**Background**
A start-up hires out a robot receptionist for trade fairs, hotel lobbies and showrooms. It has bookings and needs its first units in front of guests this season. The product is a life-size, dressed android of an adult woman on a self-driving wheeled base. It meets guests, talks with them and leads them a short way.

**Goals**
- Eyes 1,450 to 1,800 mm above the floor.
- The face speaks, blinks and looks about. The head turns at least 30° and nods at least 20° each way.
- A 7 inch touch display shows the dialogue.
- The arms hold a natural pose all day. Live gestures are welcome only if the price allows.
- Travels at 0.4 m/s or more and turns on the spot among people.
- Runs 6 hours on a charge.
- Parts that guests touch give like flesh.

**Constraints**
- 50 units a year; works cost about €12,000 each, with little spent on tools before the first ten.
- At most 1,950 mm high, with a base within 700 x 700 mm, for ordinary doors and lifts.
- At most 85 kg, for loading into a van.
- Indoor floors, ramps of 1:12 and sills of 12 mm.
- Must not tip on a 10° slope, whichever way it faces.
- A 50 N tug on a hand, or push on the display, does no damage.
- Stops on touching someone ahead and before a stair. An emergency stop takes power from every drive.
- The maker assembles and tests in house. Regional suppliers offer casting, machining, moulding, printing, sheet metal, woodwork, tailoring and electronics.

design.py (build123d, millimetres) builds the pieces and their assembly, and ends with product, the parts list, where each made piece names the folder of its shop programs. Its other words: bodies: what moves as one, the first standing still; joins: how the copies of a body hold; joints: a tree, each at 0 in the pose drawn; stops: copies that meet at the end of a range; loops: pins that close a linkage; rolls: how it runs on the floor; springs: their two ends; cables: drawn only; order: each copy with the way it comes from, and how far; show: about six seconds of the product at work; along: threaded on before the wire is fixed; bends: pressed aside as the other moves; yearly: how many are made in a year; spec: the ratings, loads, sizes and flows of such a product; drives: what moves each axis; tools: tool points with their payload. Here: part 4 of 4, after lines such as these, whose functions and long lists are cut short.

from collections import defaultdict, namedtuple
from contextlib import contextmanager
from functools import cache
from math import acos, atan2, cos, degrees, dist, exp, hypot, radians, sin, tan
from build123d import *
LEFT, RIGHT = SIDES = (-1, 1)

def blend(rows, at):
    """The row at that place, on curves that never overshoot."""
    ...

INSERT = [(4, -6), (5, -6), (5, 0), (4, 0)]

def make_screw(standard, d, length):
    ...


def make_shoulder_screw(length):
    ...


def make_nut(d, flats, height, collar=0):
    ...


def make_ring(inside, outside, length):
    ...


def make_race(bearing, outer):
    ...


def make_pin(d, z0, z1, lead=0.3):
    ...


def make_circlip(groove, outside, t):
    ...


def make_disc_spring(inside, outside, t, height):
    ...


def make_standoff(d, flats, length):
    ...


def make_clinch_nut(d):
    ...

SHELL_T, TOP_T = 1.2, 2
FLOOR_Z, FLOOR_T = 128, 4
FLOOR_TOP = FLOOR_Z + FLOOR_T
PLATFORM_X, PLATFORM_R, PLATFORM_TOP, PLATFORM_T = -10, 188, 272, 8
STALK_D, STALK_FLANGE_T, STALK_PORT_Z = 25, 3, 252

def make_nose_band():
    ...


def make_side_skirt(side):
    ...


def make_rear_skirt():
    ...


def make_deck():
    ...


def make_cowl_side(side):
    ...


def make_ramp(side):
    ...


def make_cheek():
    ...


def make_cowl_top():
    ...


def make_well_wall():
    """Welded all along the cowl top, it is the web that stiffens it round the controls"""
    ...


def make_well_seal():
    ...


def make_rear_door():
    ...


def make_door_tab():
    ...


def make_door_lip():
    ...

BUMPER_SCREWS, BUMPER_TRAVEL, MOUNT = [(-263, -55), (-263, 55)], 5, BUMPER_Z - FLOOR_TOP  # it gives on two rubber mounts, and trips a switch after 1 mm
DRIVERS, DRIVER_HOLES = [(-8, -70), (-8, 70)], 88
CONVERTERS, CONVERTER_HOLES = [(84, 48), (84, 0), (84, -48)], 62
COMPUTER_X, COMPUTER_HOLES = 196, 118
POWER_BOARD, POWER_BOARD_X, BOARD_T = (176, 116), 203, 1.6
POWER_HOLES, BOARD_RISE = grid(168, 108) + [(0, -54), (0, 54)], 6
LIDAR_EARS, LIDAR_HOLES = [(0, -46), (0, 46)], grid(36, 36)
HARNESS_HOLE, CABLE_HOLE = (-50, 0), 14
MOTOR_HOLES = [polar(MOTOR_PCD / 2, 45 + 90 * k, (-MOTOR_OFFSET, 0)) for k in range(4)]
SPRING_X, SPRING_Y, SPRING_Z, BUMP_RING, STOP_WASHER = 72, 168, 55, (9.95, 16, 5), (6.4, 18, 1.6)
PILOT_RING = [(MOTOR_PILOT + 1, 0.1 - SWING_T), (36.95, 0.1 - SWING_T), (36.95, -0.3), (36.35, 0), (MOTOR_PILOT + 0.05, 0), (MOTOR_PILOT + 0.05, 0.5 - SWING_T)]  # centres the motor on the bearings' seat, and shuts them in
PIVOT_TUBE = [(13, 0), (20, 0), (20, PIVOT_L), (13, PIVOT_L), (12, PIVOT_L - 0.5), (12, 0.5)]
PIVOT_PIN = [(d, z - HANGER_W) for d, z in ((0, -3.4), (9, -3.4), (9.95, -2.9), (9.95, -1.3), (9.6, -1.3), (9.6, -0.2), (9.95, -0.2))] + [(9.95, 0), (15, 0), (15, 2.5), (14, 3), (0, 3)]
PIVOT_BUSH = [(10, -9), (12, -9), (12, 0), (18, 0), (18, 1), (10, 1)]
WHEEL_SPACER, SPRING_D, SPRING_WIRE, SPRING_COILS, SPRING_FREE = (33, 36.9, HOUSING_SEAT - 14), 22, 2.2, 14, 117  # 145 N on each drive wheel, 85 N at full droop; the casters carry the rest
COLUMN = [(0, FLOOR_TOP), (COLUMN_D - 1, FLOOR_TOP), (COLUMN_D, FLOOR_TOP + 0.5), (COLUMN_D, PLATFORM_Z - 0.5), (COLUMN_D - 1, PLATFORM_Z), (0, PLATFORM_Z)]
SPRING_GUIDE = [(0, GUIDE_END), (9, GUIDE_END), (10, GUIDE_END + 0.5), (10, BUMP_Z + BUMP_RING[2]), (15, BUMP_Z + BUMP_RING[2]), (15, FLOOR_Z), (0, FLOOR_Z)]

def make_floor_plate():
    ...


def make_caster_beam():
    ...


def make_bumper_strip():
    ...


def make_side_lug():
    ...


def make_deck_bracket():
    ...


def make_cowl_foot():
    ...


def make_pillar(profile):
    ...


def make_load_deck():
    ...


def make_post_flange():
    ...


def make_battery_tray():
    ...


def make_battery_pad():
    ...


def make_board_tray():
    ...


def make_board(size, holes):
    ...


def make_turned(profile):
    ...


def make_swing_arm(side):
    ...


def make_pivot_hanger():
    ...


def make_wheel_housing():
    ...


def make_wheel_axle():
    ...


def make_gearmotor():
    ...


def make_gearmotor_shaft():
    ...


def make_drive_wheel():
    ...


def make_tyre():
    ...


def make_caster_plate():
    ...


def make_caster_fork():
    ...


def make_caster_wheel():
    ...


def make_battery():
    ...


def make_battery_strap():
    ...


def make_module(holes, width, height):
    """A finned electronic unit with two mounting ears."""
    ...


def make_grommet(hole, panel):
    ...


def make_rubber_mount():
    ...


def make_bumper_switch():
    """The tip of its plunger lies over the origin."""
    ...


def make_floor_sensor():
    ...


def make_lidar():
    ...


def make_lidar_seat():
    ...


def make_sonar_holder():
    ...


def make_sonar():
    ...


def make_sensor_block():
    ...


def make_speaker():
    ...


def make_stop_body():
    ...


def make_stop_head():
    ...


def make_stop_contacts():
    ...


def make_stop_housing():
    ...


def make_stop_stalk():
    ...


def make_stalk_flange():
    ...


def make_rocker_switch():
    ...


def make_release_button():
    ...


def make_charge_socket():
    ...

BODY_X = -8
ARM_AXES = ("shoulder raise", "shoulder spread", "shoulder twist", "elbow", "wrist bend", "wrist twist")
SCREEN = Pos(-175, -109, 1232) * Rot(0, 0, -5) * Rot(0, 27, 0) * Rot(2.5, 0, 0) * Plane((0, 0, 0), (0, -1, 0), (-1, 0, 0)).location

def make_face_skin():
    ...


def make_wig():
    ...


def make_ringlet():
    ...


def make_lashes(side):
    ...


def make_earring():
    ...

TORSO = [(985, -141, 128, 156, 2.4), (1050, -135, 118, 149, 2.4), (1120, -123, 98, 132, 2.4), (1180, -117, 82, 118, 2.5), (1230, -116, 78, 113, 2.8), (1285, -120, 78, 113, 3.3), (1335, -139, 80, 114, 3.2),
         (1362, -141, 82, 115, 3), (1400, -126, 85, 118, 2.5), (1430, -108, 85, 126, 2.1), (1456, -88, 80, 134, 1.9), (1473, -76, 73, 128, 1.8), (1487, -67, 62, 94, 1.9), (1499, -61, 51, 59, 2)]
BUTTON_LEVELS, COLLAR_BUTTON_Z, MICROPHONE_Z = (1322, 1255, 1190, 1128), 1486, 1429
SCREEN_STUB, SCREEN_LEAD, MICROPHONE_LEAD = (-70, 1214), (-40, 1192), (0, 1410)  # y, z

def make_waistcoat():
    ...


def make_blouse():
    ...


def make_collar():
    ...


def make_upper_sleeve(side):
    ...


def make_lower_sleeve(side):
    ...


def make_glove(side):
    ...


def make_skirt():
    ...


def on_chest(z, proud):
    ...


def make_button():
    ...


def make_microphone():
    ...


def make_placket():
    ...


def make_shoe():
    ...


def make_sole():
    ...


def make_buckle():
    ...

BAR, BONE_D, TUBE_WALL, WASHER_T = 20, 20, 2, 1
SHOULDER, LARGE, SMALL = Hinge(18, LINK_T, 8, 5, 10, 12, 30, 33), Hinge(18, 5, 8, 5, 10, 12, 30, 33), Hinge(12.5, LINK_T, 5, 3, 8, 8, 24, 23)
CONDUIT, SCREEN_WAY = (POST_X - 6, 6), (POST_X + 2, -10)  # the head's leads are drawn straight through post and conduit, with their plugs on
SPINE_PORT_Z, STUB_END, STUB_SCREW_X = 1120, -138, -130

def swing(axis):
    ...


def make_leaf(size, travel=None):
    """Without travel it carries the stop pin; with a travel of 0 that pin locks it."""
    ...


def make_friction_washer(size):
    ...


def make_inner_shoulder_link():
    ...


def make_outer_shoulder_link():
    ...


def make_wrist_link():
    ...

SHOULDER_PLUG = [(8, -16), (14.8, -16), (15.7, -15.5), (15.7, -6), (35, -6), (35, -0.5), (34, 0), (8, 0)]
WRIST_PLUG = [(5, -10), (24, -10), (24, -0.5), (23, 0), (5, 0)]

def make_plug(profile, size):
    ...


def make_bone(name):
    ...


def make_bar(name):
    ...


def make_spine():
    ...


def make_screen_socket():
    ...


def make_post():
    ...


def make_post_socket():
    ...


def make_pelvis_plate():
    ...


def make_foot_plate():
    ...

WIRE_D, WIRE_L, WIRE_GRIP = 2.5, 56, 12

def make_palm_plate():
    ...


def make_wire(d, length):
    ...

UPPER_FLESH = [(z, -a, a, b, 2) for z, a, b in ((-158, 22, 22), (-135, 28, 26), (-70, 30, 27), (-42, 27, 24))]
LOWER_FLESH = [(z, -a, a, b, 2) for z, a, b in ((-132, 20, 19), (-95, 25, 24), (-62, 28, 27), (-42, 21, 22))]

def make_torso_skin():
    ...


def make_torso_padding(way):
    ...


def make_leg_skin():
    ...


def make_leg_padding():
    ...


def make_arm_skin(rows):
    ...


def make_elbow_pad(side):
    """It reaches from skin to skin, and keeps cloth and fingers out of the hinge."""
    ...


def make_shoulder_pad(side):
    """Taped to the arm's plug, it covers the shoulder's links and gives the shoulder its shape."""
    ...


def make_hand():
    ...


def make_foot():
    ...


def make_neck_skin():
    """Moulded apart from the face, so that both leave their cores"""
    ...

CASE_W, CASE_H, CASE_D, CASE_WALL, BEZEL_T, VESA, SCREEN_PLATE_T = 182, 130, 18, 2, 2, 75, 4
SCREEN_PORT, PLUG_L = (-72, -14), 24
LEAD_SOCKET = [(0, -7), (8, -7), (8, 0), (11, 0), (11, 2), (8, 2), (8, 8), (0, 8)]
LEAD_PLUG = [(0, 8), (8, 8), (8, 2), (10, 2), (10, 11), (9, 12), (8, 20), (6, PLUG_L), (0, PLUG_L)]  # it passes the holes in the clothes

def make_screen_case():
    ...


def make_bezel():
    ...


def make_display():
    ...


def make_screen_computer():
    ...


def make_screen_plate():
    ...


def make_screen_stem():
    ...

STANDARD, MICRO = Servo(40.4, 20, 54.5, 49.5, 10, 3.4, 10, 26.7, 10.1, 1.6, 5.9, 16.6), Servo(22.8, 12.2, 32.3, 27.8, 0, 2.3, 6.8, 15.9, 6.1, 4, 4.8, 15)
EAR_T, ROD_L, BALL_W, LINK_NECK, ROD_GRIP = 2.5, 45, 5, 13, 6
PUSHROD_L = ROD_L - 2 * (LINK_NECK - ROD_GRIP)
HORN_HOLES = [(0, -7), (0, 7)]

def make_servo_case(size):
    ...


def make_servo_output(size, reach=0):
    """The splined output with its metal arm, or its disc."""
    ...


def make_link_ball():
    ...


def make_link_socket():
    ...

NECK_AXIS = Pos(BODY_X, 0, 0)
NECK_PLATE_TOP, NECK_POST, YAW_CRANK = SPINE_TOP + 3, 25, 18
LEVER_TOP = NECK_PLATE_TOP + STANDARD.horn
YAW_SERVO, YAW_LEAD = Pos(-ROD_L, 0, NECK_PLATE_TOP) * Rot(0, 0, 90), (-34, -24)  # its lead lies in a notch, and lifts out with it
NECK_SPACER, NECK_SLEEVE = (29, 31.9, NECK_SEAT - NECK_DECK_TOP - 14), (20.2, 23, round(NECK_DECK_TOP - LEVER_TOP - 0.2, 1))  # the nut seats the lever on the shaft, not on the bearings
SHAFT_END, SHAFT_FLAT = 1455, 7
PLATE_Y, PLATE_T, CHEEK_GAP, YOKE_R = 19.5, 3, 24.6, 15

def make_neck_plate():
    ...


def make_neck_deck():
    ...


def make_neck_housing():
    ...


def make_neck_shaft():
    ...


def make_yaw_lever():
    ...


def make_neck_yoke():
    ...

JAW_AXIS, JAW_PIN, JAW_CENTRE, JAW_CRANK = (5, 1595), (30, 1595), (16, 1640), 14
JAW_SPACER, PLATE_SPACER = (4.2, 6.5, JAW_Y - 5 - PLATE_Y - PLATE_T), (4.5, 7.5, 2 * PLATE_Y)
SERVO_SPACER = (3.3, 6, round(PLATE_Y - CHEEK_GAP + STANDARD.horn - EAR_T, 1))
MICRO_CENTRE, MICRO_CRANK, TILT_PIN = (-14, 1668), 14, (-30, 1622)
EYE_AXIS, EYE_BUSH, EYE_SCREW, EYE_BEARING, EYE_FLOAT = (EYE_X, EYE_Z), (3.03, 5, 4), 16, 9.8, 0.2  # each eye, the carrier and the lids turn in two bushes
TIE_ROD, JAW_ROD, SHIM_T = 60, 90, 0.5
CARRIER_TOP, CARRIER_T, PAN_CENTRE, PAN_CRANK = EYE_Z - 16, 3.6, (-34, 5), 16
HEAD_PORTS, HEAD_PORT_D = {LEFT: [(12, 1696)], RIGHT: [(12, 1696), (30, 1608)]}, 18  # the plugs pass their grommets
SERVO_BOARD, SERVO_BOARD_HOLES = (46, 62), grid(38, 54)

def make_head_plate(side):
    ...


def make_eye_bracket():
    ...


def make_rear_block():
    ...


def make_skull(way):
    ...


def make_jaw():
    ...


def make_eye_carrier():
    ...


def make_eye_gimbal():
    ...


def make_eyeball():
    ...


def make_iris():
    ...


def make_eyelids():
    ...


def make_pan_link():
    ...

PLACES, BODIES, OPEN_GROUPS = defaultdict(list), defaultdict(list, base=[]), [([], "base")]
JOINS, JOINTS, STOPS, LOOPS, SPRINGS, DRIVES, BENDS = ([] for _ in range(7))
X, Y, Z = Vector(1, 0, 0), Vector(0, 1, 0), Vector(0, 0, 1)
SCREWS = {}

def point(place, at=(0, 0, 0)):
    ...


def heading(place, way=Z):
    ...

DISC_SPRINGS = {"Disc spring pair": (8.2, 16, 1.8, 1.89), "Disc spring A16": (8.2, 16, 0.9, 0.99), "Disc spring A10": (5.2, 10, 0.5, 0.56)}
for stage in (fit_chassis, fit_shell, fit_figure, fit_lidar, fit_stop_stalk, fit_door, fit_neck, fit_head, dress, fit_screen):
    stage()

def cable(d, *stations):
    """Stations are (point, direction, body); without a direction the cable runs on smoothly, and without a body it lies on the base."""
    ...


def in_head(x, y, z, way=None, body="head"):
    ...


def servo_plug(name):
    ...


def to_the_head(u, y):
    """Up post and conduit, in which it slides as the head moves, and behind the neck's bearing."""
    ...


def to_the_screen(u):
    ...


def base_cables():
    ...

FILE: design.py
def figure_cables():
    face_x, converter_top, port_z = COMPUTER_X - COMPUTER_HOLES / 2 + 6, FLOOR_TOP + 22, MICROPHONE_LEAD[1]
    yield cable(4, ((66, CONVERTERS[2][1] + 6, converter_top), Z), *to_the_head(0, 2.2), in_head(35, 40, 1626, Z), servo_plug("6 V"))
    yield cable(3, ((face_x, 4, 168), -X), *to_the_head(1, -1.7), in_head(16, 42, 1626), servo_plug("data"))
    # The screen's lead and the microphone's, which never flex, are laid in before the padding; both end in one plug behind the screen.
    yield cable(4, ((66, CONVERTERS[0][1] + 6, converter_top), Z), *[((*SCREEN_WAY, z), Z) for z in (250, 1085)], ((BODY_X + 36, SCREEN_WAY[1] + 2, SPINE_PORT_Z - 2), -X),
                ((BODY_X + 14, -1, SPINE_PORT_Z - 2), -X), *[((BODY_X + u, -1, z), Z) for u, z in ((-2, SPINE_PORT_Z + 15), (2, SCREEN_LEAD[1] - 15))], *to_the_screen(-1))
    yield cable(3, *[(point(SCREEN, (x, SCREEN_PORT[1], 6 - CASE_D)), heading(SCREEN, X)) for x in (SCREEN_PORT[0] + 4, -30)])  # the socket's eight cores
    for y in (-4, 14):  # the display's two ribbons, for image and touch
        yield cable(0.5, *[(point(SCREEN, at), heading(SCREEN, X)) for at in ((26, y, 5.3 + BOARD_T - CASE_D), (56, y, -BEZEL_T - 3.8))])
    chest = on_chest(MICROPHONE_Z, -0.8)
    yield cable(1.2, (point(chest, (-6, 0, 4.5)), heading(chest, -X)), ((blend(TORSO, port_z)[0], 0, port_z), X), ((BODY_X - 11, 1.5, port_z), X), ((BODY_X - 6, 5.5, port_z - 12), -Z),
                ((BODY_X - 6, 5.5, SCREEN_LEAD[1] + 10), -Z), *to_the_screen(3))
    yield cable(1.4, *[(point(NECK_AXIS, (*YAW_LEAD, z)), Z) for z in (NECK_PLATE_TOP - 22, NECK_PLATE_TOP + 8)], point(NECK_AXIS, (0, -39, 1482)), in_head(24, -10, 1514, Z, "neck"), in_head(26, 0, 1588, Z),
                in_head(28, PLATE_Y + 1, 1604, Y), in_head(29, 36, 1618, Z), servo_plug("neck yaw"))
    yield cable(1.4, in_head(10, -12, 1576, X), in_head(22, 0, 1600), in_head(26.3, PLATE_Y + 1, 1607, Y), in_head(23, 36, 1617), servo_plug("neck pitch"))
    yield cable(1.4, in_head(-28, -8, 1602, X, "eye carrier"), in_head(-12, -12, 1600), in_head(12, 0, 1612), in_head(30.5, PLATE_Y + 1, 1611.8, Y), in_head(19, 35, 1620), servo_plug("eye pan"))
    for k, (name, *start) in enumerate((("eyelids", in_head(-8, -37, 1682, X), in_head(9, -PLATE_Y - 1, 1696, Y)), ("eye tilt", in_head(-8, 9, 1682, X)), ("jaw", in_head(16, 0, 1670.3, Z)))):
        yield cable(1.4, *start, in_head(9 + 3 * k, PLATE_Y + 1, 1696, Y), in_head(10 + 6 * k, 36, 1686), servo_plug(name))


# ---------------------------------------------------------------- Pieces

SHEET, PLATE, STEEL = ("steel DC01", "white paint"), ("mild steel S235", "white paint"), ("mild steel S235", "zinc steel")
FRAME, LINK_STEEL = ("structural steel S355", "zinc steel"), ("wear steel 450 HB", "blackened steel")
STAINLESS, ALUMINIUM, ALUMINIUM_SHEET = ("stainless steel 303", "stainless steel"), ("aluminium 6061-T6", "aluminium"), ("aluminium 5052-H32", "aluminium")
NYLON, PHENOLIC, FOAM, SKIN = ("PA12", "white plastic"), ("phenolic laminate", "brown plastic"), ("foam", "#e8e0b8 plastic"), ("silicone", "#e6ab86 rubber")
GEARMOTOR = "brushless gear motor 24 V 60 W, 50:1, 8 N m at 60 rpm, with encoder and power-off brake"
WHEEL, CASTER = "drive wheel 150 x 40, rubber tyre on aluminium centre", "plate swivel castor, rubber wheel 50 mm, 70 mm high, 40 kg"
STOP_BUTTON, BALL_LINK = "emergency stop button 22 mm, 40 mm head, twist release, 2 NC", "ball link M2, 4.8 mm ball"
YAW_UNIT, PITCH_UNIT = "hobby servo standard 65 g, digital, 180 deg, 3.2 N m, 6 V, with potentiometer", "hobby servo standard 65 g, digital, 270 deg, 3.2 N m, 6 V, with potentiometer"
JAW_UNIT, MICRO_UNIT = "hobby servo standard 55 g, metal gears, 1 N m, 6 V, with potentiometer", "hobby servo micro 14 g, digital, metal gears, 0.34 N m, 6 V, with potentiometer"
EYE, WIG, BLOUSE, SHOE_UNIT = "acrylic eye 30 mm", "long wig, fibre on a mesh cap", "blouse with frilled collar, polyester", "court shoe with ring buckle"


def made(material, finish, **more):
    return {"material": material, "finish": finish, **more}


def bought(name, material=None, finish=None, grams=None, **more):
    return {key: value for key, value in {"bought": name, "material": material, "finish": finish, "grams": grams, **more}.items() if value}


def thread(male, d, pitch, z0, z1, at=(0, 0)):
    return {"male": male, "d": d, "pitch": pitch, "from": [*at, z0], "to": [*at, z1]}


def horn_thread(size, reach):
    return [thread(False, 2, 0.4, size.horn, size.horn - 2, (reach, 0))]


PIECES = {
    "Floor plate": made(*PLATE),
    "Caster beam": made(*PLATE),
    "Load deck": made(*PLATE),
    "Bumper strip": made(*SHEET),
    "Deck bracket": made(*SHEET),
    "Battery tray": made(*SHEET),
    "Deck": made(*SHEET),
    "Nose band": made(*SHEET),
    "Rear skirt": made(*SHEET),
    "Cheek": made(*SHEET),
    "Cowl foot": made(*SHEET),
    "Cowl top": made(*SHEET),
    "Well wall": made(*SHEET),
    "Rear door": made(*SHEET),
    "Door lip": made(*SHEET),
    "Door tab": made(*SHEET),
    "Side skirt left": made(*SHEET),
    "Cowl side left": made(*SHEET),
    "Ramp left": made(*SHEET),
    "Swing arm left": made(*STEEL),
    "Side skirt right": made(*SHEET),
    "Cowl side right": made(*SHEET),
    "Ramp right": made(*SHEET),
    "Swing arm right": made(*STEEL),
    "Pivot hanger": made(*STEEL),
    "Post": made(*STEEL),
    "Post flange": made(*STEEL),
    "Pivot tube": made(*STEEL),
    "Pivot pin": made(*STAINLESS),
    "Wheel axle": made(*STAINLESS),
    "Spring guide": made(*STAINLESS),
    "Column": made(*ALUMINIUM),
    "Stop stalk": made(*ALUMINIUM),
    "Stalk foot": made(*ALUMINIUM),
    "Stalk flange": made(*ALUMINIUM),
    "Wheel housing": made(*ALUMINIUM),
    "Neck housing": made(*ALUMINIUM),
    "Wheel bearing spacer": made(*ALUMINIUM),
    "Motor pilot ring": made(*ALUMINIUM),
    "Suspension spring": made("spring steel", "blackened steel"),
    "Board tray": made(*ALUMINIUM_SHEET),
    "Neck deck": made(*ALUMINIUM_SHEET),
    "Yaw lever": made(*ALUMINIUM_SHEET),
    "Neck yoke": made(*ALUMINIUM_SHEET),
    "Side lug": made(*NYLON),
    "Sensor block": made(*NYLON),
    "Stop housing": made("PA12", "#f2c200 plastic"),
    "Screen case": made(*NYLON),
    "Eye bracket": made(*NYLON),
    "Rear block": made(*NYLON),
    "Eye carrier": made(*NYLON),
    "Eye gimbal": made(*NYLON),
    "Jaw": made("PA12", "#e6ab86 plastic"),
    "Lidar seat": made("PA12", "black plastic"),
    "Sonar holder": made("PA12", "black plastic"),
    "Pelvis plate": made(*FRAME),
    "Post socket": made(*FRAME),
    "Spine": made(*FRAME),
    "Conduit": made(*FRAME),
    "Screen socket": made(*FRAME),
    "Neck plate": made(*FRAME),
    "Palm plate": made(*FRAME),
    "Foot plate": made(*STEEL),
    "Wrist link": made(*STEEL),
    "Screen plate": made(*STEEL),
    "Screen stem": made(*STEEL),
    "Inner shoulder link": made(*LINK_STEEL),
    "Outer shoulder link": made(*LINK_STEEL),
    "Pelvis bar": made(*FRAME),
    "Waist bar": made(*FRAME),
    "Shoulder bar": made(*FRAME),
    "Leg tube": made(*FRAME),
    "Upper arm tube": made(*FRAME),
    "Forearm tube": made(*FRAME),
    "Shoulder plug": made(*FRAME),
    "Wrist plug": made(*FRAME),
    "Pin leaf": made(*FRAME),
    "Lock leaf": made(*FRAME),
    "Elbow leaf": made(*FRAME),
    "Wrist leaf": made(*FRAME),
    "Friction washer M8": made(*PHENOLIC),
    "Friction washer M5": made(*PHENOLIC),
    "Finger wire": made("copper", "copper"),
    "Front padding": made(*FOAM),
    "Rear padding": made(*FOAM),
    "Leg padding": made(*FOAM),
    "Foot": made("foam", SKIN[1]),
    "Torso skin": made(*SKIN),
    "Leg skin": made(*SKIN),
    "Hand": made(*SKIN),
    "Neck skin": made(*SKIN),
    "Face skin": made(*SKIN),
    "Upper arm skin": made(*SKIN),
    "Forearm skin": made(*SKIN),
    "Bezel": made("acrylic", "black plastic"),
    "Neck shaft": made(*STAINLESS, threads=[thread(True, 16, 1.5, SHAFT_END, LEVER_TOP - 3)]),
    "Neck bearing spacer": made(*ALUMINIUM),
    "Neck sleeve": made(*ALUMINIUM),
    "Pushrod": made("stainless steel 304", "stainless steel", threads=[thread(True, 2, 0.4, 0, 8), thread(True, 2, 0.4, PUSHROD_L, PUSHROD_L - 8)]),
    "Head plate left": made(*ALUMINIUM_SHEET),
    "Head plate right": made(*ALUMINIUM_SHEET),
    "Jaw spacer short": made(*ALUMINIUM),
    "Jaw spacer long": made(*ALUMINIUM),
    "Servo spacer": made(*ALUMINIUM),
    "Pan link": made(*ALUMINIUM_SHEET),
    "Eyelids": made("PA12", "#d9a184 paint"),
    "Front skull": made(*NYLON),
    "Rear skull": made(*NYLON),
    "Power board": made("FR4", "green plastic"),
    "Servo board": made("FR4", "green plastic"),
    "Gearmotor": bought(GEARMOTOR, "steel", "black paint", 2100, threads=[thread(False, 5, 0.8, 0, -12, at) for at in MOTOR_HOLES]),
    "Gearmotor shaft": bought(GEARMOTOR, "steel", "zinc steel", 50),
    "Drive wheel": bought(WHEEL, "aluminium", "aluminium"),
    "Tyre": bought(WHEEL, "rubber", "black rubber"),
    "Caster plate": bought(CASTER, "steel", "zinc steel"),
    "Caster fork": bought(CASTER, "steel", "zinc steel"),
    "Caster wheel": bought(CASTER, "rubber", "black rubber"),
    "Pivot bush": bought("flanged plain bush 10 x 12 x 10, flange 18 x 1", "bronze", "brass"),
    "Eye bush": bought("plain bush 3 x 5 x 4, sintered bronze", "bronze", "brass"),
    "Bump ring": bought("rubber buffer ring 10 x 16 x 5, 90 Shore A", "rubber", "black rubber"),
    "Circlip 25": bought("shaft circlip DIN 471 25 x 1.2, groove 23.9 x 1.3", "spring steel", "blackened steel", flexible=True),
    "Circlip 10": bought("shaft circlip DIN 471 10 x 1, groove 9.6 x 1.1", "spring steel", "blackened steel", flexible=True),
    "Bearing 6805 inner ring": bought("BEARING 6805"),
    "Bearing 6805 outer ring": bought("BEARING 6805"),
    "Bearing 6804 inner ring": bought("BEARING 6804"),
    "Bearing 6804 outer ring": bought("BEARING 6804"),
    "Bearing 624 inner ring": bought("BEARING 624"),
    "Bearing 624 outer ring": bought("BEARING 624"),
    "Deck grommet": bought("rubber grommet for a 14 mm hole, 14 x 10, 8 mm panel", "rubber", "black rubber", flexible=True),
    "Head grommet": bought("rubber grommet for an 18 mm hole, 18 x 14, 3 mm panel", "rubber", "black rubber", flexible=True),
    "Grommet 36": bought("rubber grommet for a 36 mm hole, 36 x 32, 4 mm panel", "rubber", "black rubber", flexible=True),
    "Stalk grommet": bought("rubber grommet for a 29 mm hole, 29 x 25, 2 mm panel", "rubber", "black rubber", flexible=True),
    "Battery": bought("lithium battery pack 24 V 20 Ah with 30 A protection board (BMS), fuse and thermistor", "ABS", "#24509a plastic", 2500),
    "Battery strap": bought("hook-and-loop webbing strap 25 mm", "fabric", "black fabric"),
    "Battery pad": bought("self-adhesive foam pad 100 x 30 x 6", "foam", "black rubber"),
    "Rubber mount": bought("rubber mount 15 x 15, 45 Shore A, steel stud and insert M4", "rubber", "black rubber", 7, threads=[thread(True, 4, 0.7, 0, -4), thread(False, 4, 0.7, MOUNT, MOUNT - 5)]),
    "Well seal": bought("self-adhesive foam sealing strip 8 x 4, closed cell, 740 long", "foam", "white rubber"),
    "Motor driver": bought("brushless motor driver 24 V 10 A with encoder input, brake output and RS-485", "aluminium", "aluminium", 190),
    "Converter 5 V": bought("DC-DC converter 24 V to 5 V 5 A", "aluminium", "aluminium", 90),
    "Converter 12 V": bought("DC-DC converter 24 V to 12 V 5 A", "aluminium", "aluminium", 90),
    "Converter 6 V": bought("DC-DC converter 24 V to 6 V 10 A", "aluminium", "aluminium", 90),
    "Navigation computer": bought("fanless navigation computer 12 V 15 W with inertial unit, wireless link, RS-485, logic inputs and outputs, and line output", "aluminium", "dark grey paint", 600),
    "Ultrasonic controller": bought("ultrasonic controller 12 V for six 40 kHz transducers, with burst transformers, echo receivers and RS-485", "aluminium", "aluminium", 80),
    "Audio amplifier": bought("class D audio amplifier 12 V, 2 x 5 W into 4 ohm", "aluminium", "aluminium", 80),
    "Lidar": bought("scanning lidar 76 x 41, 5 V, 12 m", "ABS", "black plastic", 190, threads=[thread(False, 3, 0.5, 0, 7, at) for at in LIDAR_HOLES]),
    "Sonar": bought("ultrasonic range sensor module 5 V", "ABS", "black plastic", 8),
    "Bumper switch": bought("plunger limit switch, 1 NC, trips at 1 mm, 6 mm stroke", "ABS", "black plastic", 10),
    "Floor sensor": bought("infrared cliff sensor 5 V, 14 x 14 x 8, range 300 mm, self-adhesive", "ABS", "black plastic", 3),
    "Transducer": bought("ultrasonic transducer 14 mm, 40 kHz, closed face", "ABS", "black plastic", 4),
    "Speaker": bought("speaker 52 x 52, 4 ohm 5 W", "steel", "black paint", 60),
    "Stop button collar": bought(STOP_BUTTON, "ABS", "black plastic", 18, threads=[thread(True, 22, 1.5, 0, -13)]),
    "Stop button head": bought(STOP_BUTTON, "ABS", "red plastic", 14),
    "Stop button contacts": bought(STOP_BUTTON, "ABS", "black plastic", 30),
    "Panel nut M22": bought("panel nut M22 x 1.5", "ABS", "black plastic", threads=[thread(False, 22, 1.5, 0, 6)]),
    "Rocker switch": bought("snap-in rocker switch, round, 20 mm, 6 A", "ABS", "black plastic", 6),
    "Charge socket": bought("charging socket GX16, 4 poles, 7 A", "zinc", "chrome", 12, threads=[thread(True, 16, 1, 0, -10)]),
    "Brake release button": bought("momentary push button 16 mm, flush, 1 NO, 3 A", "stainless steel 304", "stainless steel", 14, threads=[thread(True, 16, 1, 0, -15)]),
    "Panel nut M16": bought("panel nut M16 x 1", "steel", "zinc steel", threads=[thread(False, 16, 1, 0, 3)]),
    "Display": bought("7 inch capacitive touch display, 800 x 480, 5 V 2 W", "glass", "#1c3fd0 plastic", 150),
    "Screen computer": bought("single-board computer 5 V 3 W with wireless link and microphone input", "FR4", "green plastic", 25),
    "Lead socket": bought("keyed panel socket M8, 8 poles, 1.5 A each", "brass", "chrome", 4, threads=[thread(True, 8, 0.5, 0, -7), thread(True, 8, 1, 8, 2)]),
    "Lead plug": bought("keyed cable plug M8, 8 poles, 1.5 A each", "PA6", "black plastic", 4, threads=[thread(False, 8, 1, 2, 8)]),
    "Panel nut M8": bought("panel nut M8 x 0.5", "brass", "chrome", threads=[thread(False, 8, 0.5, 0, 2)]),
    "Microphone": bought("lapel microphone, electret", "ABS", "black plastic", 3),
    "Yaw servo": bought(YAW_UNIT, "ABS", "black plastic", 61),
    "Yaw servo arm": bought(YAW_UNIT, "aluminium", "aluminium", threads=horn_thread(STANDARD, YAW_CRANK)),
    "Jaw servo": bought(JAW_UNIT, "ABS", "black plastic", 52),
    "Jaw servo arm": bought(JAW_UNIT, "aluminium", "aluminium", threads=horn_thread(STANDARD, JAW_CRANK)),
    "Pitch servo": bought(PITCH_UNIT, "ABS", "black plastic", 61),
    "Pitch servo disc": bought(PITCH_UNIT, "aluminium", "aluminium", threads=[thread(False, 3, 0.5, STANDARD.horn, STANDARD.horn - 2, at) for at in HORN_HOLES]),
    "Micro servo": bought(MICRO_UNIT, "ABS", "black plastic", 13),
    "Micro servo arm": bought(MICRO_UNIT, "aluminium", "aluminium", threads=horn_thread(MICRO, MICRO_CRANK)),
    "Pan servo arm": bought(MICRO_UNIT, "aluminium", "aluminium", threads=horn_thread(MICRO, PAN_CRANK)),
    "Ball link socket": bought(BALL_LINK, "PA6", "black plastic", threads=[{"male": False, "d": 2, "pitch": 0.4, "from": [LINK_NECK, 0, 0], "to": [LINK_NECK - ROD_GRIP - 1, 0, 0]}]),
    "Ball link ball": bought(BALL_LINK, "brass", "brass"),
    "Eyeball": bought(EYE, "acrylic", "white plastic"),
    "Iris": bought(EYE, "acrylic", "#24130c plastic"),
    "Wig": bought(WIG, "fabric", "#3a1a12 fabric", 260),
    "Ringlet": bought(WIG, "fabric", "#3a1a12 fabric", 4),
    "Lashes left": bought("strip of false eyelashes", "fabric", "black fabric"),
    "Lashes right": bought("strip of false eyelashes", "fabric", "black fabric"),
    "Earring": bought("drop earring", "zinc", "dark grey paint", 4),
    "Blouse": bought(BLOUSE, "fabric", "#f7f4ec fabric", 80),
    "Collar": bought(BLOUSE, "fabric", "#f7f4ec fabric", 6),
    "Placket": bought(BLOUSE, "fabric", "#f7f4ec fabric", 3),
    "Blouse button": bought("button 13 mm", "acrylic", "white plastic"),
    "Upper sleeve left": bought(BLOUSE, "fabric", "#f7f4ec fabric", 20),
    "Lower sleeve left": bought(BLOUSE, "fabric", "#f7f4ec fabric", 15),
    "Upper sleeve right": bought(BLOUSE, "fabric", "#f7f4ec fabric", 20),
    "Lower sleeve right": bought(BLOUSE, "fabric", "#f7f4ec fabric", 15),
    "Elbow pad left": bought("padded elbow sleeve, stretch fabric with 6 mm wadding", "fabric", "#f7f4ec fabric", 10),
    "Shoulder pad left": bought("left shoulder pad, domed, polyester wadding 6 mm", "fabric", "#f7f4ec fabric", 8),
    "Elbow pad right": bought("padded elbow sleeve, stretch fabric with 6 mm wadding", "fabric", "#f7f4ec fabric", 10),
    "Shoulder pad right": bought("right shoulder pad, domed, polyester wadding 6 mm", "fabric", "#f7f4ec fabric", 8),
    "Waistcoat": bought("waistcoat, polyester", "fabric", "#141414 fabric", 170),
    "Waistcoat button": bought("button 13 mm, black", "acrylic", "black plastic"),
    "Skirt": bought("pleated skirt, polyester", "fabric", "#f0b070 fabric", 280),
    "Glove left": bought("left glove, stretch fabric", "fabric", "white fabric", 12),
    "Glove right": bought("right glove, stretch fabric", "fabric", "white fabric", 12),
    "Shoe": bought(SHOE_UNIT, "leather", "white plastic"),
    "Sole": bought(SHOE_UNIT, "rubber", "black rubber"),
    "Buckle": bought(SHOE_UNIT, "brass", "brass"),
    "Standoff M4x60": bought("brass standoff M4 x 60, male-female, stud 4 mm", "brass", "brass", threads=[thread(True, 4, 0.7, 0, -4), thread(False, 4, 0.7, 60, 51)]),
    "Standoff M3x25": bought("brass standoff M3 x 25, male-female, stud 4 mm", "brass", "brass", threads=[thread(True, 3, 0.5, 0, -4), thread(False, 3, 0.5, 25, 16)]),
    "Standoff M3x6": bought("brass standoff M3 x 6, male-female, stud 4 mm", "brass", "brass", threads=[thread(True, 3, 0.5, 0, -4), thread(False, 3, 0.5, 6, 0.8)]),
    "Shim ring": bought("shim ring 4 x 6.5 x 0.5", "steel", "zinc steel"),
    "Shoulder screw 3x16": bought("shoulder screw 3 x 16, with a 2 mm forming thread for plastics", "steel", "zinc steel", threads=[thread(True, 2, -0.4, -EYE_SCREW, -EYE_SCREW - 4)]),
    "Shoulder screw 3x2": bought("shoulder screw 3 x 2, with a 2 mm forming thread for plastics", "steel", "zinc steel", threads=[thread(True, 2, -0.4, -2, -6)]),
    "Pan crank screw": bought("shoulder screw 3 x 2, thread M2", "steel", "zinc steel", threads=[thread(True, 2, 0.4, -2, -6)]),
    "Disc spring pair": bought("two nested disc springs 16 x 8.2 x 0.9, series A, 2.15 high when free, pressed to 2020 N", "spring steel", "blackened steel"),
    "Disc spring A16": bought("disc spring 16 x 8.2 x 0.9, series A, 1.25 high when free, pressed to 1010 N", "spring steel", "blackened steel"),
    "Disc spring A10": bought("disc spring 10 x 5.2 x 0.5, series A, 0.75 high when free, pressed to 325 N", "spring steel", "blackened steel"),
    "Stop pin 5x10": bought("hardened dowel pin 5 m6 x 10, steel, DIN 6325", "steel", "steel"),
    "Stop pin 3x8": bought("hardened dowel pin 3 m6 x 8, steel, DIN 6325", "steel", "steel"),
    "Large washer M5": bought("large washer ISO 7093 M5", "steel", "zinc steel"),
    "Large washer M6": bought("large washer ISO 7093 M6", "steel", "zinc steel"),
    "Washer M8": bought("ISO7089 M8"),
    "Washer M4": bought("ISO7089 M4"),
    "Lock nut M3": bought("ISO10511 M3"),
    "Thin nut M16": bought("ISO4035 M16x1.5"),
    "Lock nut M4": bought("ISO10511 M4"),
    "Lock nut M5": bought("ISO7040 M5"),
    "Lock nut M8": bought("ISO7040 M8"),
    "Clinch nut M4": bought("CLINCH M4"),
    "Insert M4": bought("INSERT M4x6"),
    "Dowel 3x24": bought("ISO2338 3x24"),
    "Tie rod": bought("ROD M4x60"),
    "Jaw axle": bought("ROD M4x90"),
    **{name: bought(f"{size[0]} {name.split()[2]}") for name, size in SCREWS.items()},
}
for name, piece in PIECES.items():
    if "bought" not in piece:
        piece["folder"] = name.lower().replace(" ", "_")


def copies(name, piece):
    return [place * piece for place in PLACES[name]]


if __name__ == "__main__":
    assembly = Compound(children=[
        *copies("Floor plate", make_floor_plate()),  # Floor plate
        *copies("Caster beam", make_caster_beam()),  # Caster beam
        *copies("Load deck", make_load_deck()),  # Load deck
        *copies("Bumper strip", make_bumper_strip()),  # Bumper strip
        *copies("Deck bracket", make_deck_bracket()),  # Deck bracket
        *copies("Battery tray", make_battery_tray()),  # Battery tray
        *copies("Deck", make_deck()),  # Deck
        *copies("Nose band", make_nose_band()),  # Nose band
        *copies("Rear skirt", make_rear_skirt()),  # Rear skirt
        *copies("Cheek", make_cheek()),  # Cheek
        *copies("Cowl foot", make_cowl_foot()),  # Cowl foot
        *copies("Cowl top", make_cowl_top()),  # Cowl top
        *copies("Well wall", make_well_wall()),  # Well wall
        *copies("Rear door", make_rear_door()),  # Rear door
        *copies("Door lip", make_door_lip()),  # Door lip
        *copies("Door tab", make_door_tab()),  # Door tab
        *copies("Side skirt left", make_side_skirt(LEFT)),  # Side skirt left
        *copies("Cowl side left", make_cowl_side(LEFT)),  # Cowl side left
        *copies("Ramp left", make_ramp(LEFT)),  # Ramp left
        *copies("Swing arm left", make_swing_arm(LEFT)),  # Swing arm left
        *copies("Side skirt right", make_side_skirt(RIGHT)),  # Side skirt right
        *copies("Cowl side right", make_cowl_side(RIGHT)),  # Cowl side right
        *copies("Ramp right", make_ramp(RIGHT)),  # Ramp right
        *copies("Swing arm right", make_swing_arm(RIGHT)),  # Swing arm right
        *copies("Pivot hanger", make_pivot_hanger()),  # Pivot hanger
        *copies("Post", make_post()),  # Post
        *copies("Post flange", make_post_flange()),  # Post flange
        *copies("Pivot tube", make_turned(PIVOT_TUBE)),  # Pivot tube
        *copies("Pivot pin", make_turned(PIVOT_PIN)),  # Pivot pin
        *copies("Wheel axle", make_wheel_axle()),  # Wheel axle
        *copies("Spring guide", make_pillar(SPRING_GUIDE)),  # Spring guide
        *copies("Column", make_pillar(COLUMN)),  # Column
        *copies("Stop stalk", make_stop_stalk()),  # Stop stalk
        *copies("Stalk foot", make_ring(6, STALK_D - 2 * TUBE_WALL, 16)),  # Stalk foot
        *copies("Stalk flange", make_stalk_flange()),  # Stalk flange
        *copies("Wheel housing", make_wheel_housing()),  # Wheel housing
        *copies("Neck housing", make_neck_housing()),  # Neck housing
        *copies("Wheel bearing spacer", make_ring(*WHEEL_SPACER)),  # Wheel bearing spacer
        *copies("Motor pilot ring", make_turned(PILOT_RING)),  # Motor pilot ring
        *copies("Suspension spring", make_ring(SPRING_D - 2 * SPRING_WIRE, SPRING_D, FLOOR_Z - SPRING_Z)),  # Suspension spring
        *copies("Board tray", make_board_tray()),  # Board tray
        *copies("Neck deck", make_neck_deck()),  # Neck deck
        *copies("Yaw lever", make_yaw_lever()),  # Yaw lever
        *copies("Neck yoke", make_neck_yoke()),  # Neck yoke
        *copies("Side lug", make_side_lug()),  # Side lug
        *copies("Sensor block", make_sensor_block()),  # Sensor block
        *copies("Stop housing", make_stop_housing()),  # Stop housing
        *copies("Screen case", make_screen_case()),  # Screen case
        *copies("Eye bracket", make_eye_bracket()),  # Eye bracket
        *copies("Rear block", make_rear_block()),  # Rear block
        *copies("Eye carrier", make_eye_carrier()),  # Eye carrier
        *copies("Eye gimbal", make_eye_gimbal()),  # Eye gimbal
        *copies("Jaw", make_jaw()),  # Jaw
        *copies("Lidar seat", make_lidar_seat()),  # Lidar seat
        *copies("Sonar holder", make_sonar_holder()),  # Sonar holder
        *copies("Pelvis plate", make_pelvis_plate()),  # Pelvis plate
        *copies("Post socket", make_post_socket()),  # Post socket
        *copies("Spine", make_spine()),  # Spine
        *copies("Conduit", make_bone("Conduit")),  # Conduit
        *copies("Screen socket", make_screen_socket()),  # Screen socket
        *copies("Neck plate", make_neck_plate()),  # Neck plate
        *copies("Palm plate", make_palm_plate()),  # Palm plate
        *copies("Foot plate", make_foot_plate()),  # Foot plate
        *copies("Wrist link", make_wrist_link()),  # Wrist link
        *copies("Screen plate", make_screen_plate()),  # Screen plate
        *copies("Screen stem", make_screen_stem()),  # Screen stem
        *copies("Inner shoulder link", make_inner_shoulder_link()),  # Inner shoulder link
        *copies("Outer shoulder link", make_outer_shoulder_link()),  # Outer shoulder link
        *copies("Pelvis bar", make_bar("Pelvis bar")),  # Pelvis bar
        *copies("Waist bar", make_bar("Waist bar")),  # Waist bar
        *copies("Shoulder bar", make_bar("Shoulder bar")),  # Shoulder bar
        *copies("Leg tube", make_bone("Leg tube")),  # Leg tube
        *copies("Upper arm tube", make_bone("Upper arm tube")),  # Upper arm tube
        *copies("Forearm tube", make_bone("Forearm tube")),  # Forearm tube
        *copies("Shoulder plug", make_plug(SHOULDER_PLUG, SHOULDER)),  # Shoulder plug
        *copies("Wrist plug", make_plug(WRIST_PLUG, SMALL)),  # Wrist plug
        *copies("Pin leaf", make_leaf(LARGE)),  # Pin leaf
        *copies("Lock leaf", make_leaf(LARGE, 0)),  # Lock leaf
        *copies("Elbow leaf", make_leaf(LARGE, swing("elbow"))),  # Elbow leaf
        *copies("Wrist leaf", make_leaf(SMALL)),  # Wrist leaf
        *copies("Friction washer M8", make_friction_washer(LARGE)),  # Friction washer M8
        *copies("Friction washer M5", make_friction_washer(SMALL)),  # Friction washer M5
        *copies("Finger wire", make_wire(WIRE_D, WIRE_L)),  # Finger wire
        *copies("Front padding", make_torso_padding(-1)),  # Front padding
        *copies("Rear padding", make_torso_padding(1)),  # Rear padding
        *copies("Leg padding", make_leg_padding()),  # Leg padding
        *copies("Foot", make_foot()),  # Foot
        *copies("Torso skin", make_torso_skin()),  # Torso skin
        *copies("Leg skin", make_leg_skin()),  # Leg skin
        *copies("Hand", make_hand()),  # Hand
        *copies("Neck skin", make_neck_skin()),  # Neck skin
        *copies("Face skin", make_face_skin()),  # Face skin
        *copies("Upper arm skin", make_arm_skin(UPPER_FLESH)),  # Upper arm skin
        *copies("Forearm skin", make_arm_skin(LOWER_FLESH)),  # Forearm skin
        *copies("Bezel", make_bezel()),  # Bezel
        *copies("Neck shaft", make_neck_shaft()),  # Neck shaft
        *copies("Neck bearing spacer", make_ring(*NECK_SPACER)),  # Neck bearing spacer
        *copies("Neck sleeve", make_ring(*NECK_SLEEVE)),  # Neck sleeve
        *copies("Pushrod", make_wire(2, PUSHROD_L)),  # Pushrod
        *copies("Head plate left", make_head_plate(LEFT)),  # Head plate left
        *copies("Head plate right", make_head_plate(RIGHT)),  # Head plate right
        *copies("Jaw spacer short", make_ring(*JAW_SPACER)),  # Jaw spacer short
        *copies("Jaw spacer long", make_ring(*PLATE_SPACER)),  # Jaw spacer long

        *copies("Servo spacer", make_ring(*SERVO_SPACER)),  # Servo spacer
        *copies("Pan link", make_pan_link()),  # Pan link
        *copies("Eyelids", make_eyelids()),  # Eyelids
        *copies("Front skull", make_skull(-1)),  # Front skull
        *copies("Rear skull", make_skull(1)),  # Rear skull
        *copies("Power board", make_board(POWER_BOARD, POWER_HOLES)),  # Power board
        *copies("Servo board", make_board(SERVO_BOARD, SERVO_BOARD_HOLES)),  # Servo board
        *copies("Gearmotor", make_gearmotor()),  # Gearmotor
        *copies("Gearmotor shaft", make_gearmotor_shaft()),  # Gearmotor shaft
        *copies("Drive wheel", make_drive_wheel()),  # Drive wheel
        *copies("Tyre", make_tyre()),  # Tyre
        *copies("Caster plate", make_caster_plate()),  # Caster plate
        *copies("Caster fork", make_caster_fork()),  # Caster fork
        *copies("Caster wheel", make_caster_wheel()),  # Caster wheel
        *copies("Pivot bush", make_turned(PIVOT_BUSH)),  # Pivot bush
        *copies("Eye bush", make_ring(*EYE_BUSH)),  # Eye bush
        *copies("Bump ring", make_ring(*BUMP_RING)),  # Bump ring
        *copies("Circlip 25", make_circlip(23.9, 28.6, 1.2)),  # Circlip 25
        *copies("Circlip 10", make_circlip(9.6, 13.2, 1)),  # Circlip 10
        *copies("Bearing 6805 inner ring", make_race(6805, False)),  # Bearing 6805 inner ring
        *copies("Bearing 6805 outer ring", make_race(6805, True)),  # Bearing 6805 outer ring
        *copies("Bearing 6804 inner ring", make_race(6804, False)),  # Bearing 6804 inner ring
        *copies("Bearing 6804 outer ring", make_race(6804, True)),  # Bearing 6804 outer ring
        *copies("Bearing 624 inner ring", make_race(624, False)),  # Bearing 624 inner ring
        *copies("Bearing 624 outer ring", make_race(624, True)),  # Bearing 624 outer ring
        *copies("Deck grommet", make_grommet(CABLE_HOLE, PLATFORM_T)),  # Deck grommet
        *copies("Head grommet", make_grommet(HEAD_PORT_D, PLATE_T)),  # Head grommet
        *copies("Grommet 36", make_grommet(36, FLOOR_T)),  # Grommet 36
        *copies("Stalk grommet", make_grommet(STALK_D + 4, TOP_T)),  # Stalk grommet
        *copies("Battery", make_battery()),  # Battery
        *copies("Battery strap", make_battery_strap()),  # Battery strap
        *copies("Battery pad", make_battery_pad()),  # Battery pad
        *copies("Rubber mount", make_rubber_mount()),  # Rubber mount
        *copies("Well seal", make_well_seal()),  # Well seal
        *copies("Motor driver", make_module(DRIVER_HOLES, 56, 30)),  # Motor driver
        *copies("Converter 5 V", make_module(CONVERTER_HOLES, 44, 22)),  # Converter 5 V
        *copies("Converter 12 V", make_module(CONVERTER_HOLES, 44, 22)),  # Converter 12 V
        *copies("Converter 6 V", make_module(CONVERTER_HOLES, 44, 22)),  # Converter 6 V
        *copies("Navigation computer", make_module(COMPUTER_HOLES, 110, 45)),  # Navigation computer
        *copies("Ultrasonic controller", make_module(CONVERTER_HOLES, 44, 22)),  # Ultrasonic controller
        *copies("Audio amplifier", make_module(CONVERTER_HOLES, 44, 22)),  # Audio amplifier
        *copies("Lidar", make_lidar()),  # Lidar
        *copies("Sonar", make_sonar()),  # Sonar
        *copies("Bumper switch", make_bumper_switch()),  # Bumper switch
        *copies("Floor sensor", make_floor_sensor()),  # Floor sensor
        *copies("Transducer", make_pin(14, -11, 0.3)),  # Transducer
        *copies("Speaker", make_speaker()),  # Speaker
        *copies("Stop button collar", make_stop_body()),  # Stop button collar
        *copies("Stop button head", make_stop_head()),  # Stop button head
        *copies("Stop button contacts", make_stop_contacts()),  # Stop button contacts
        *copies("Panel nut M22", make_nut(22, 27, 6)),  # Panel nut M22
        *copies("Rocker switch", make_rocker_switch()),  # Rocker switch
        *copies("Charge socket", make_charge_socket()),  # Charge socket
        *copies("Brake release button", make_release_button()),  # Brake release button
        *copies("Panel nut M16", make_nut(16, 19, 3)),  # Panel nut M16
        *copies("Display", make_display()),  # Display
        *copies("Screen computer", make_screen_computer()),  # Screen computer
        *copies("Lead socket", make_turned(LEAD_SOCKET)),  # Lead socket
        *copies("Lead plug", make_turned(LEAD_PLUG)),  # Lead plug
        *copies("Panel nut M8", make_nut(8, 10, 2)),  # Panel nut M8
        *copies("Microphone", make_microphone()),  # Microphone
        *copies("Yaw servo", make_servo_case(STANDARD)),  # Yaw servo
        *copies("Yaw servo arm", make_servo_output(STANDARD, YAW_CRANK)),  # Yaw servo arm
        *copies("Jaw servo", make_servo_case(STANDARD)),  # Jaw servo
        *copies("Jaw servo arm", make_servo_output(STANDARD, JAW_CRANK)),  # Jaw servo arm
        *copies("Pitch servo", make_servo_case(STANDARD)),  # Pitch servo
        *copies("Pitch servo disc", make_servo_output(STANDARD)),  # Pitch servo disc
        *copies("Micro servo", make_servo_case(MICRO)),  # Micro servo
        *copies("Micro servo arm", make_servo_output(MICRO, MICRO_CRANK)),  # Micro servo arm
        *copies("Pan servo arm", make_servo_output(MICRO, PAN_CRANK)),  # Pan servo arm
        *copies("Ball link socket", make_link_socket()),  # Ball link socket
        *copies("Ball link ball", make_link_ball()),  # Ball link ball
        *copies("Eyeball", make_eyeball()),  # Eyeball
        *copies("Iris", make_iris()),  # Iris
        *copies("Wig", make_wig()),  # Wig
        *copies("Ringlet", make_ringlet()),  # Ringlet
        *copies("Lashes left", make_lashes(LEFT)),  # Lashes left
        *copies("Lashes right", make_lashes(RIGHT)),  # Lashes right
        *copies("Earring", make_earring()),  # Earring
        *copies("Blouse", make_blouse()),  # Blouse
        *copies("Collar", make_collar()),  # Collar
        *copies("Placket", make_placket()),  # Placket
        *copies("Blouse button", make_button()),  # Blouse button
        *copies("Upper sleeve left", make_upper_sleeve(LEFT)),  # Upper sleeve left
        *copies("Lower sleeve left", make_lower_sleeve(LEFT)),  # Lower sleeve left
        *copies("Upper sleeve right", make_upper_sleeve(RIGHT)),  # Upper sleeve right
        *copies("Lower sleeve right", make_lower_sleeve(RIGHT)),  # Lower sleeve right
        *copies("Elbow pad left", make_elbow_pad(LEFT)),  # Elbow pad left
        *copies("Shoulder pad left", make_shoulder_pad(LEFT)),  # Shoulder pad left
        *copies("Elbow pad right", make_elbow_pad(RIGHT)),  # Elbow pad right
        *copies("Shoulder pad right", make_shoulder_pad(RIGHT)),  # Shoulder pad right
        *copies("Waistcoat", make_waistcoat()),  # Waistcoat
        *copies("Waistcoat button", make_button()),  # Waistcoat button
        *copies("Skirt", make_skirt()),  # Skirt
        *copies("Glove left", make_glove(LEFT)),  # Glove left
        *copies("Glove right", make_glove(RIGHT)),  # Glove right
        *copies("Shoe", make_shoe()),  # Shoe
        *copies("Sole", make_sole()),  # Sole
        *copies("Buckle", make_buckle()),  # Buckle
        *copies("Standoff M4x60", make_standoff(4, 7, 60)),  # Standoff M4x60
        *copies("Standoff M3x25", make_standoff(3, 5.5, 25)),  # Standoff M3x25
        *copies("Standoff M3x6", make_standoff(3, 5.5, 6)),  # Standoff M3x6
        *copies("Shim ring", make_ring(4.1, 6.5, SHIM_T)),  # Shim ring
        *copies("Shoulder screw 3x16", make_shoulder_screw(EYE_SCREW)),  # Shoulder screw 3x16
        *copies("Shoulder screw 3x2", make_shoulder_screw(2)),  # Shoulder screw 3x2
        *copies("Pan crank screw", make_shoulder_screw(2)),  # Pan crank screw
        *copies("Disc spring pair", make_disc_spring(*DISC_SPRINGS["Disc spring pair"])),  # Disc spring pair
        *copies("Disc spring A16", make_disc_spring(*DISC_SPRINGS["Disc spring A16"])),  # Disc spring A16
        *copies("Disc spring A10", make_disc_spring(*DISC_SPRINGS["Disc spring A10"])),  # Disc spring A10
        *copies("Stop pin 5x10", make_pin(5, 0, 10)),  # Stop pin 5x10
        *copies("Stop pin 3x8", make_pin(3, 0, 8)),  # Stop pin 3x8
        *copies("Large washer M5", make_ring(5.3, 15, 1.2)),  # Large washer M5
        *copies("Large washer M6", make_ring(*STOP_WASHER)),  # Large washer M6
        *copies("Washer M8", make_ring(8.4, 16, 1.6)),  # Washer M8
        *copies("Washer M4", make_ring(4.3, 9, 0.8)),  # Washer M4
        *copies("Lock nut M3", make_nut(3, 5.5, 2.4, 1.6)),  # Lock nut M3
        *copies("Thin nut M16", make_nut(16, 24, 8)),  # Thin nut M16
        *copies("Lock nut M4", make_nut(4, 7, 3.2, 1.8)),  # Lock nut M4
        *copies("Lock nut M5", make_nut(5, 8, 4.7, 1.5)),  # Lock nut M5
        *copies("Lock nut M8", make_nut(8, 13, 6.8, 2.4)),  # Lock nut M8
        *copies("Clinch nut M4", make_clinch_nut(4)),  # Clinch nut M4
        *copies("Insert M4", make_turned(INSERT)),  # Insert M4
        *copies("Dowel 3x24", make_pin(3, 0, 24)),  # Dowel 3x24
        *copies("Tie rod", make_pin(4, -TIE_ROD, 0)),  # Tie rod
        *copies("Jaw axle", make_pin(4, -JAW_ROD, 0)),  # Jaw axle
        *copies("Cap screw M3x8", make_screw("ISO4762", 3, 8)),  # Cap screw M3x8
        *copies("Cap screw M3x8 with thread lock", make_screw("ISO4762", 3, 8)),  # Cap screw M3x8 with thread lock
        *copies("Cap screw M3x14", make_screw("ISO4762", 3, 14)),  # Cap screw M3x14
        *copies("Cap screw M3x16 with thread lock", make_screw("ISO4762", 3, 16)),  # Cap screw M3x16 with thread lock
        *copies("Cap screw M4x8 with thread lock", make_screw("ISO4762", 4, 8)),  # Cap screw M4x8 with thread lock
        *copies("Cap screw M4x10 with thread lock", make_screw("ISO4762", 4, 10)),  # Cap screw M4x10 with thread lock
        *copies("Cap screw M5x12 with thread lock", make_screw("ISO4762", 5, 12)),  # Cap screw M5x12 with thread lock
        *copies("Cap screw M5x16", make_screw("ISO4762", 5, 16)),  # Cap screw M5x16
        *copies("Cap screw M5x16 with thread lock", make_screw("ISO4762", 5, 16)),  # Cap screw M5x16 with thread lock
        *copies("Cap screw M5x25 with thread lock", make_screw("ISO4762", 5, 25)),  # Cap screw M5x25 with thread lock
        *copies("Cap screw M6x10 with thread lock", make_screw("ISO4762", 6, 10)),  # Cap screw M6x10 with thread lock
        *copies("Cap screw M6x16 with thread lock", make_screw("ISO4762", 6, 16)),  # Cap screw M6x16 with thread lock
        *copies("Cap screw M8x16 with thread lock", make_screw("ISO4762", 8, 16)),  # Cap screw M8x16 with thread lock
        *copies("Cap screw M8x20", make_screw("ISO4762", 8, 20)),  # Cap screw M8x20
        *copies("Cap screw M8x20 with thread lock", make_screw("ISO4762", 8, 20)),  # Cap screw M8x20 with thread lock
        *copies("Cap screw M8x25", make_screw("ISO4762", 8, 25)),  # Cap screw M8x25
        *copies("Pan screw M2x5", make_screw("ISO7045", 2, 5)),  # Pan screw M2x5
        *copies("Pan screw M2x8 with thread lock", make_screw("ISO7045", 2, 8)),  # Pan screw M2x8 with thread lock
        *copies("Button screw M3x5 with thread lock", make_screw("ISO7380", 3, 5)),  # Button screw M3x5 with thread lock
        *copies("Button screw M3x6", make_screw("ISO7380", 3, 6)),  # Button screw M3x6
        *copies("Button screw M3x10", make_screw("ISO7380", 3, 10)),  # Button screw M3x10
        *copies("Button screw M4x6", make_screw("ISO7380", 4, 6)),  # Button screw M4x6
        *copies("Button screw M4x8", make_screw("ISO7380", 4, 8)),  # Button screw M4x8
        *copies("Button screw M4x10", make_screw("ISO7380", 4, 10)),  # Button screw M4x10
        *copies("Button screw M4x10 with thread lock", make_screw("ISO7380", 4, 10)),  # Button screw M4x10 with thread lock
        *copies("Button screw M4x16 with thread lock", make_screw("ISO7380", 4, 16)),  # Button screw M4x16 with thread lock
        *copies("Button screw M6x8 with thread lock", make_screw("ISO7380", 6, 8)),  # Button screw M6x8 with thread lock
        *copies("Button screw M6x12 with thread lock", make_screw("ISO7380", 6, 12)),  # Button screw M6x12 with thread lock
        *copies("Button screw M6x16", make_screw("ISO7380", 6, 16)),  # Button screw M6x16
        *copies("Tapping screw 2.2x6.5", make_screw("TAPPING", 2.2, 6.5)),  # Tapping screw 2.2x6.5
        *copies("Tapping screw 2.2x9.5", make_screw("TAPPING", 2.2, 9.5)),  # Tapping screw 2.2x9.5
        *copies("Tapping screw 2.9x9.5", make_screw("TAPPING", 2.9, 9.5)),  # Tapping screw 2.9x9.5
    ])

SHOW_AXES = ("left wheel", "neck yaw", "neck pitch", "jaw", "eye pan", "eye tilt", "eyelids", *[f"right {axis}" for axis in ARM_AXES])
SHOW = [(240, -15, 0, 0, 0, 0, 0, 0, 0, 0, 0, 0, 0, 1.5),
        (240, 2, -4, 0, 22, 12, 0, 0, 0, 0, 0, 0, 0, 0.7),
        (240, -13, 16, 0, 0, -10, 45, 0, 4, 0, 0, 0, 0, 0.8),
        (240, -13, -5, 9, 0, 0, 0, 14, 8, -10, 10, 0, -15, 0.7),
        (240, -25, 0, 0, -22, 0, 0, 30, 14, -25, 22, 15, -40, 0.7),
        (0, 0, 0, 0, 0, 0, 0, 0, 0, 0, 0, 0, 0, 1.6)]

product = {
    "name": "Reception android on a wheeled base",
    "yearly": 50,
    "pieces": PIECES,
    "bodies": dict(BODIES),
    "joins": JOINS,
    "joints": JOINTS,
    "stops": STOPS,
    "loops": LOOPS,
    "springs": SPRINGS,
    "bends": BENDS,
    "drives": DRIVES,
    # 24 V, 23 A peak: battery to a 25 A fuse and a 30 A main relay on the power board; the rocker switch pulls the relay.
    # Charger, 29.4 V, 3 A: through a diode and a fuse of its own; its plug bridges the socket's other two poles, and the computer then won't drive.
    # 24 V drive, 19 A peak: two 30 A relays in series, each held by one NC contact of the stop button, feed both motor drivers (10 A fuses) and the 6 V converter, so the stop cuts all eight drives.
    #   The computer reads the button and both relays by one cable. It lets them close only after a reset on the screen and a test for a welded contact, the second after the first has precharged the rail.
    #   Each driver reaches its motor's phases, encoder and power-off brake by one cable, and the navigation computer by RS-485.
    # 24 V brakes, 0.25 A each: from the driver's brake output through a diode on the power board. While the release button is held, the battery lifts both, stopped or switched off, and it can be pushed away.
    # 12 V, 5 A: converter to the navigation computer, which feeds and reads the lidar, three front and two rear sonars, four floor sensors and the bumper's two NC switches.
    #   It passes 12 V on to the ultrasonic controller, which drives the six transducers by screened leads, and to the amplifier of the two speakers.
    # 6 V, 10 A: converter, up post and conduit to the servo board (two cores of 1 mm2), with RS-485 beside it; one fused three-core lead to each of six servos, 9.5 A with all stalled.
    # 5 V, 5 A: converter, up post and spine to the screen's computer and display, with the data pair in the same lead; the microphone's screened lead ends there too.
    "cables": [*base_cables(), *figure_cables()],
    "order": OPEN_GROUPS[0][0],
    "rolls": {"along": [-1, 0, 0], "driven_by": "left wheel",  # both wheels are driven, and steer by their difference
              "wheels": [[body, copy] for body, held in BODIES.items() for copy in held if copy.startswith(("Tyre", "Caster wheel"))]},
    "show": [{"move": dict(zip(SHOW_AXES, pose)), "seconds": seconds} for *pose, seconds in SHOW],
    "tools": [{"on": "Screen plate-1", "at": point(SCREEN, (0, 0, -CASE_D)), "payload_kg": 0.8}],
    "spec": {"grams": 73000, "size": [None, None, 1760], "volts": 24, "watts": 65, "run_hours": 6},  # the mass is an estimate
}
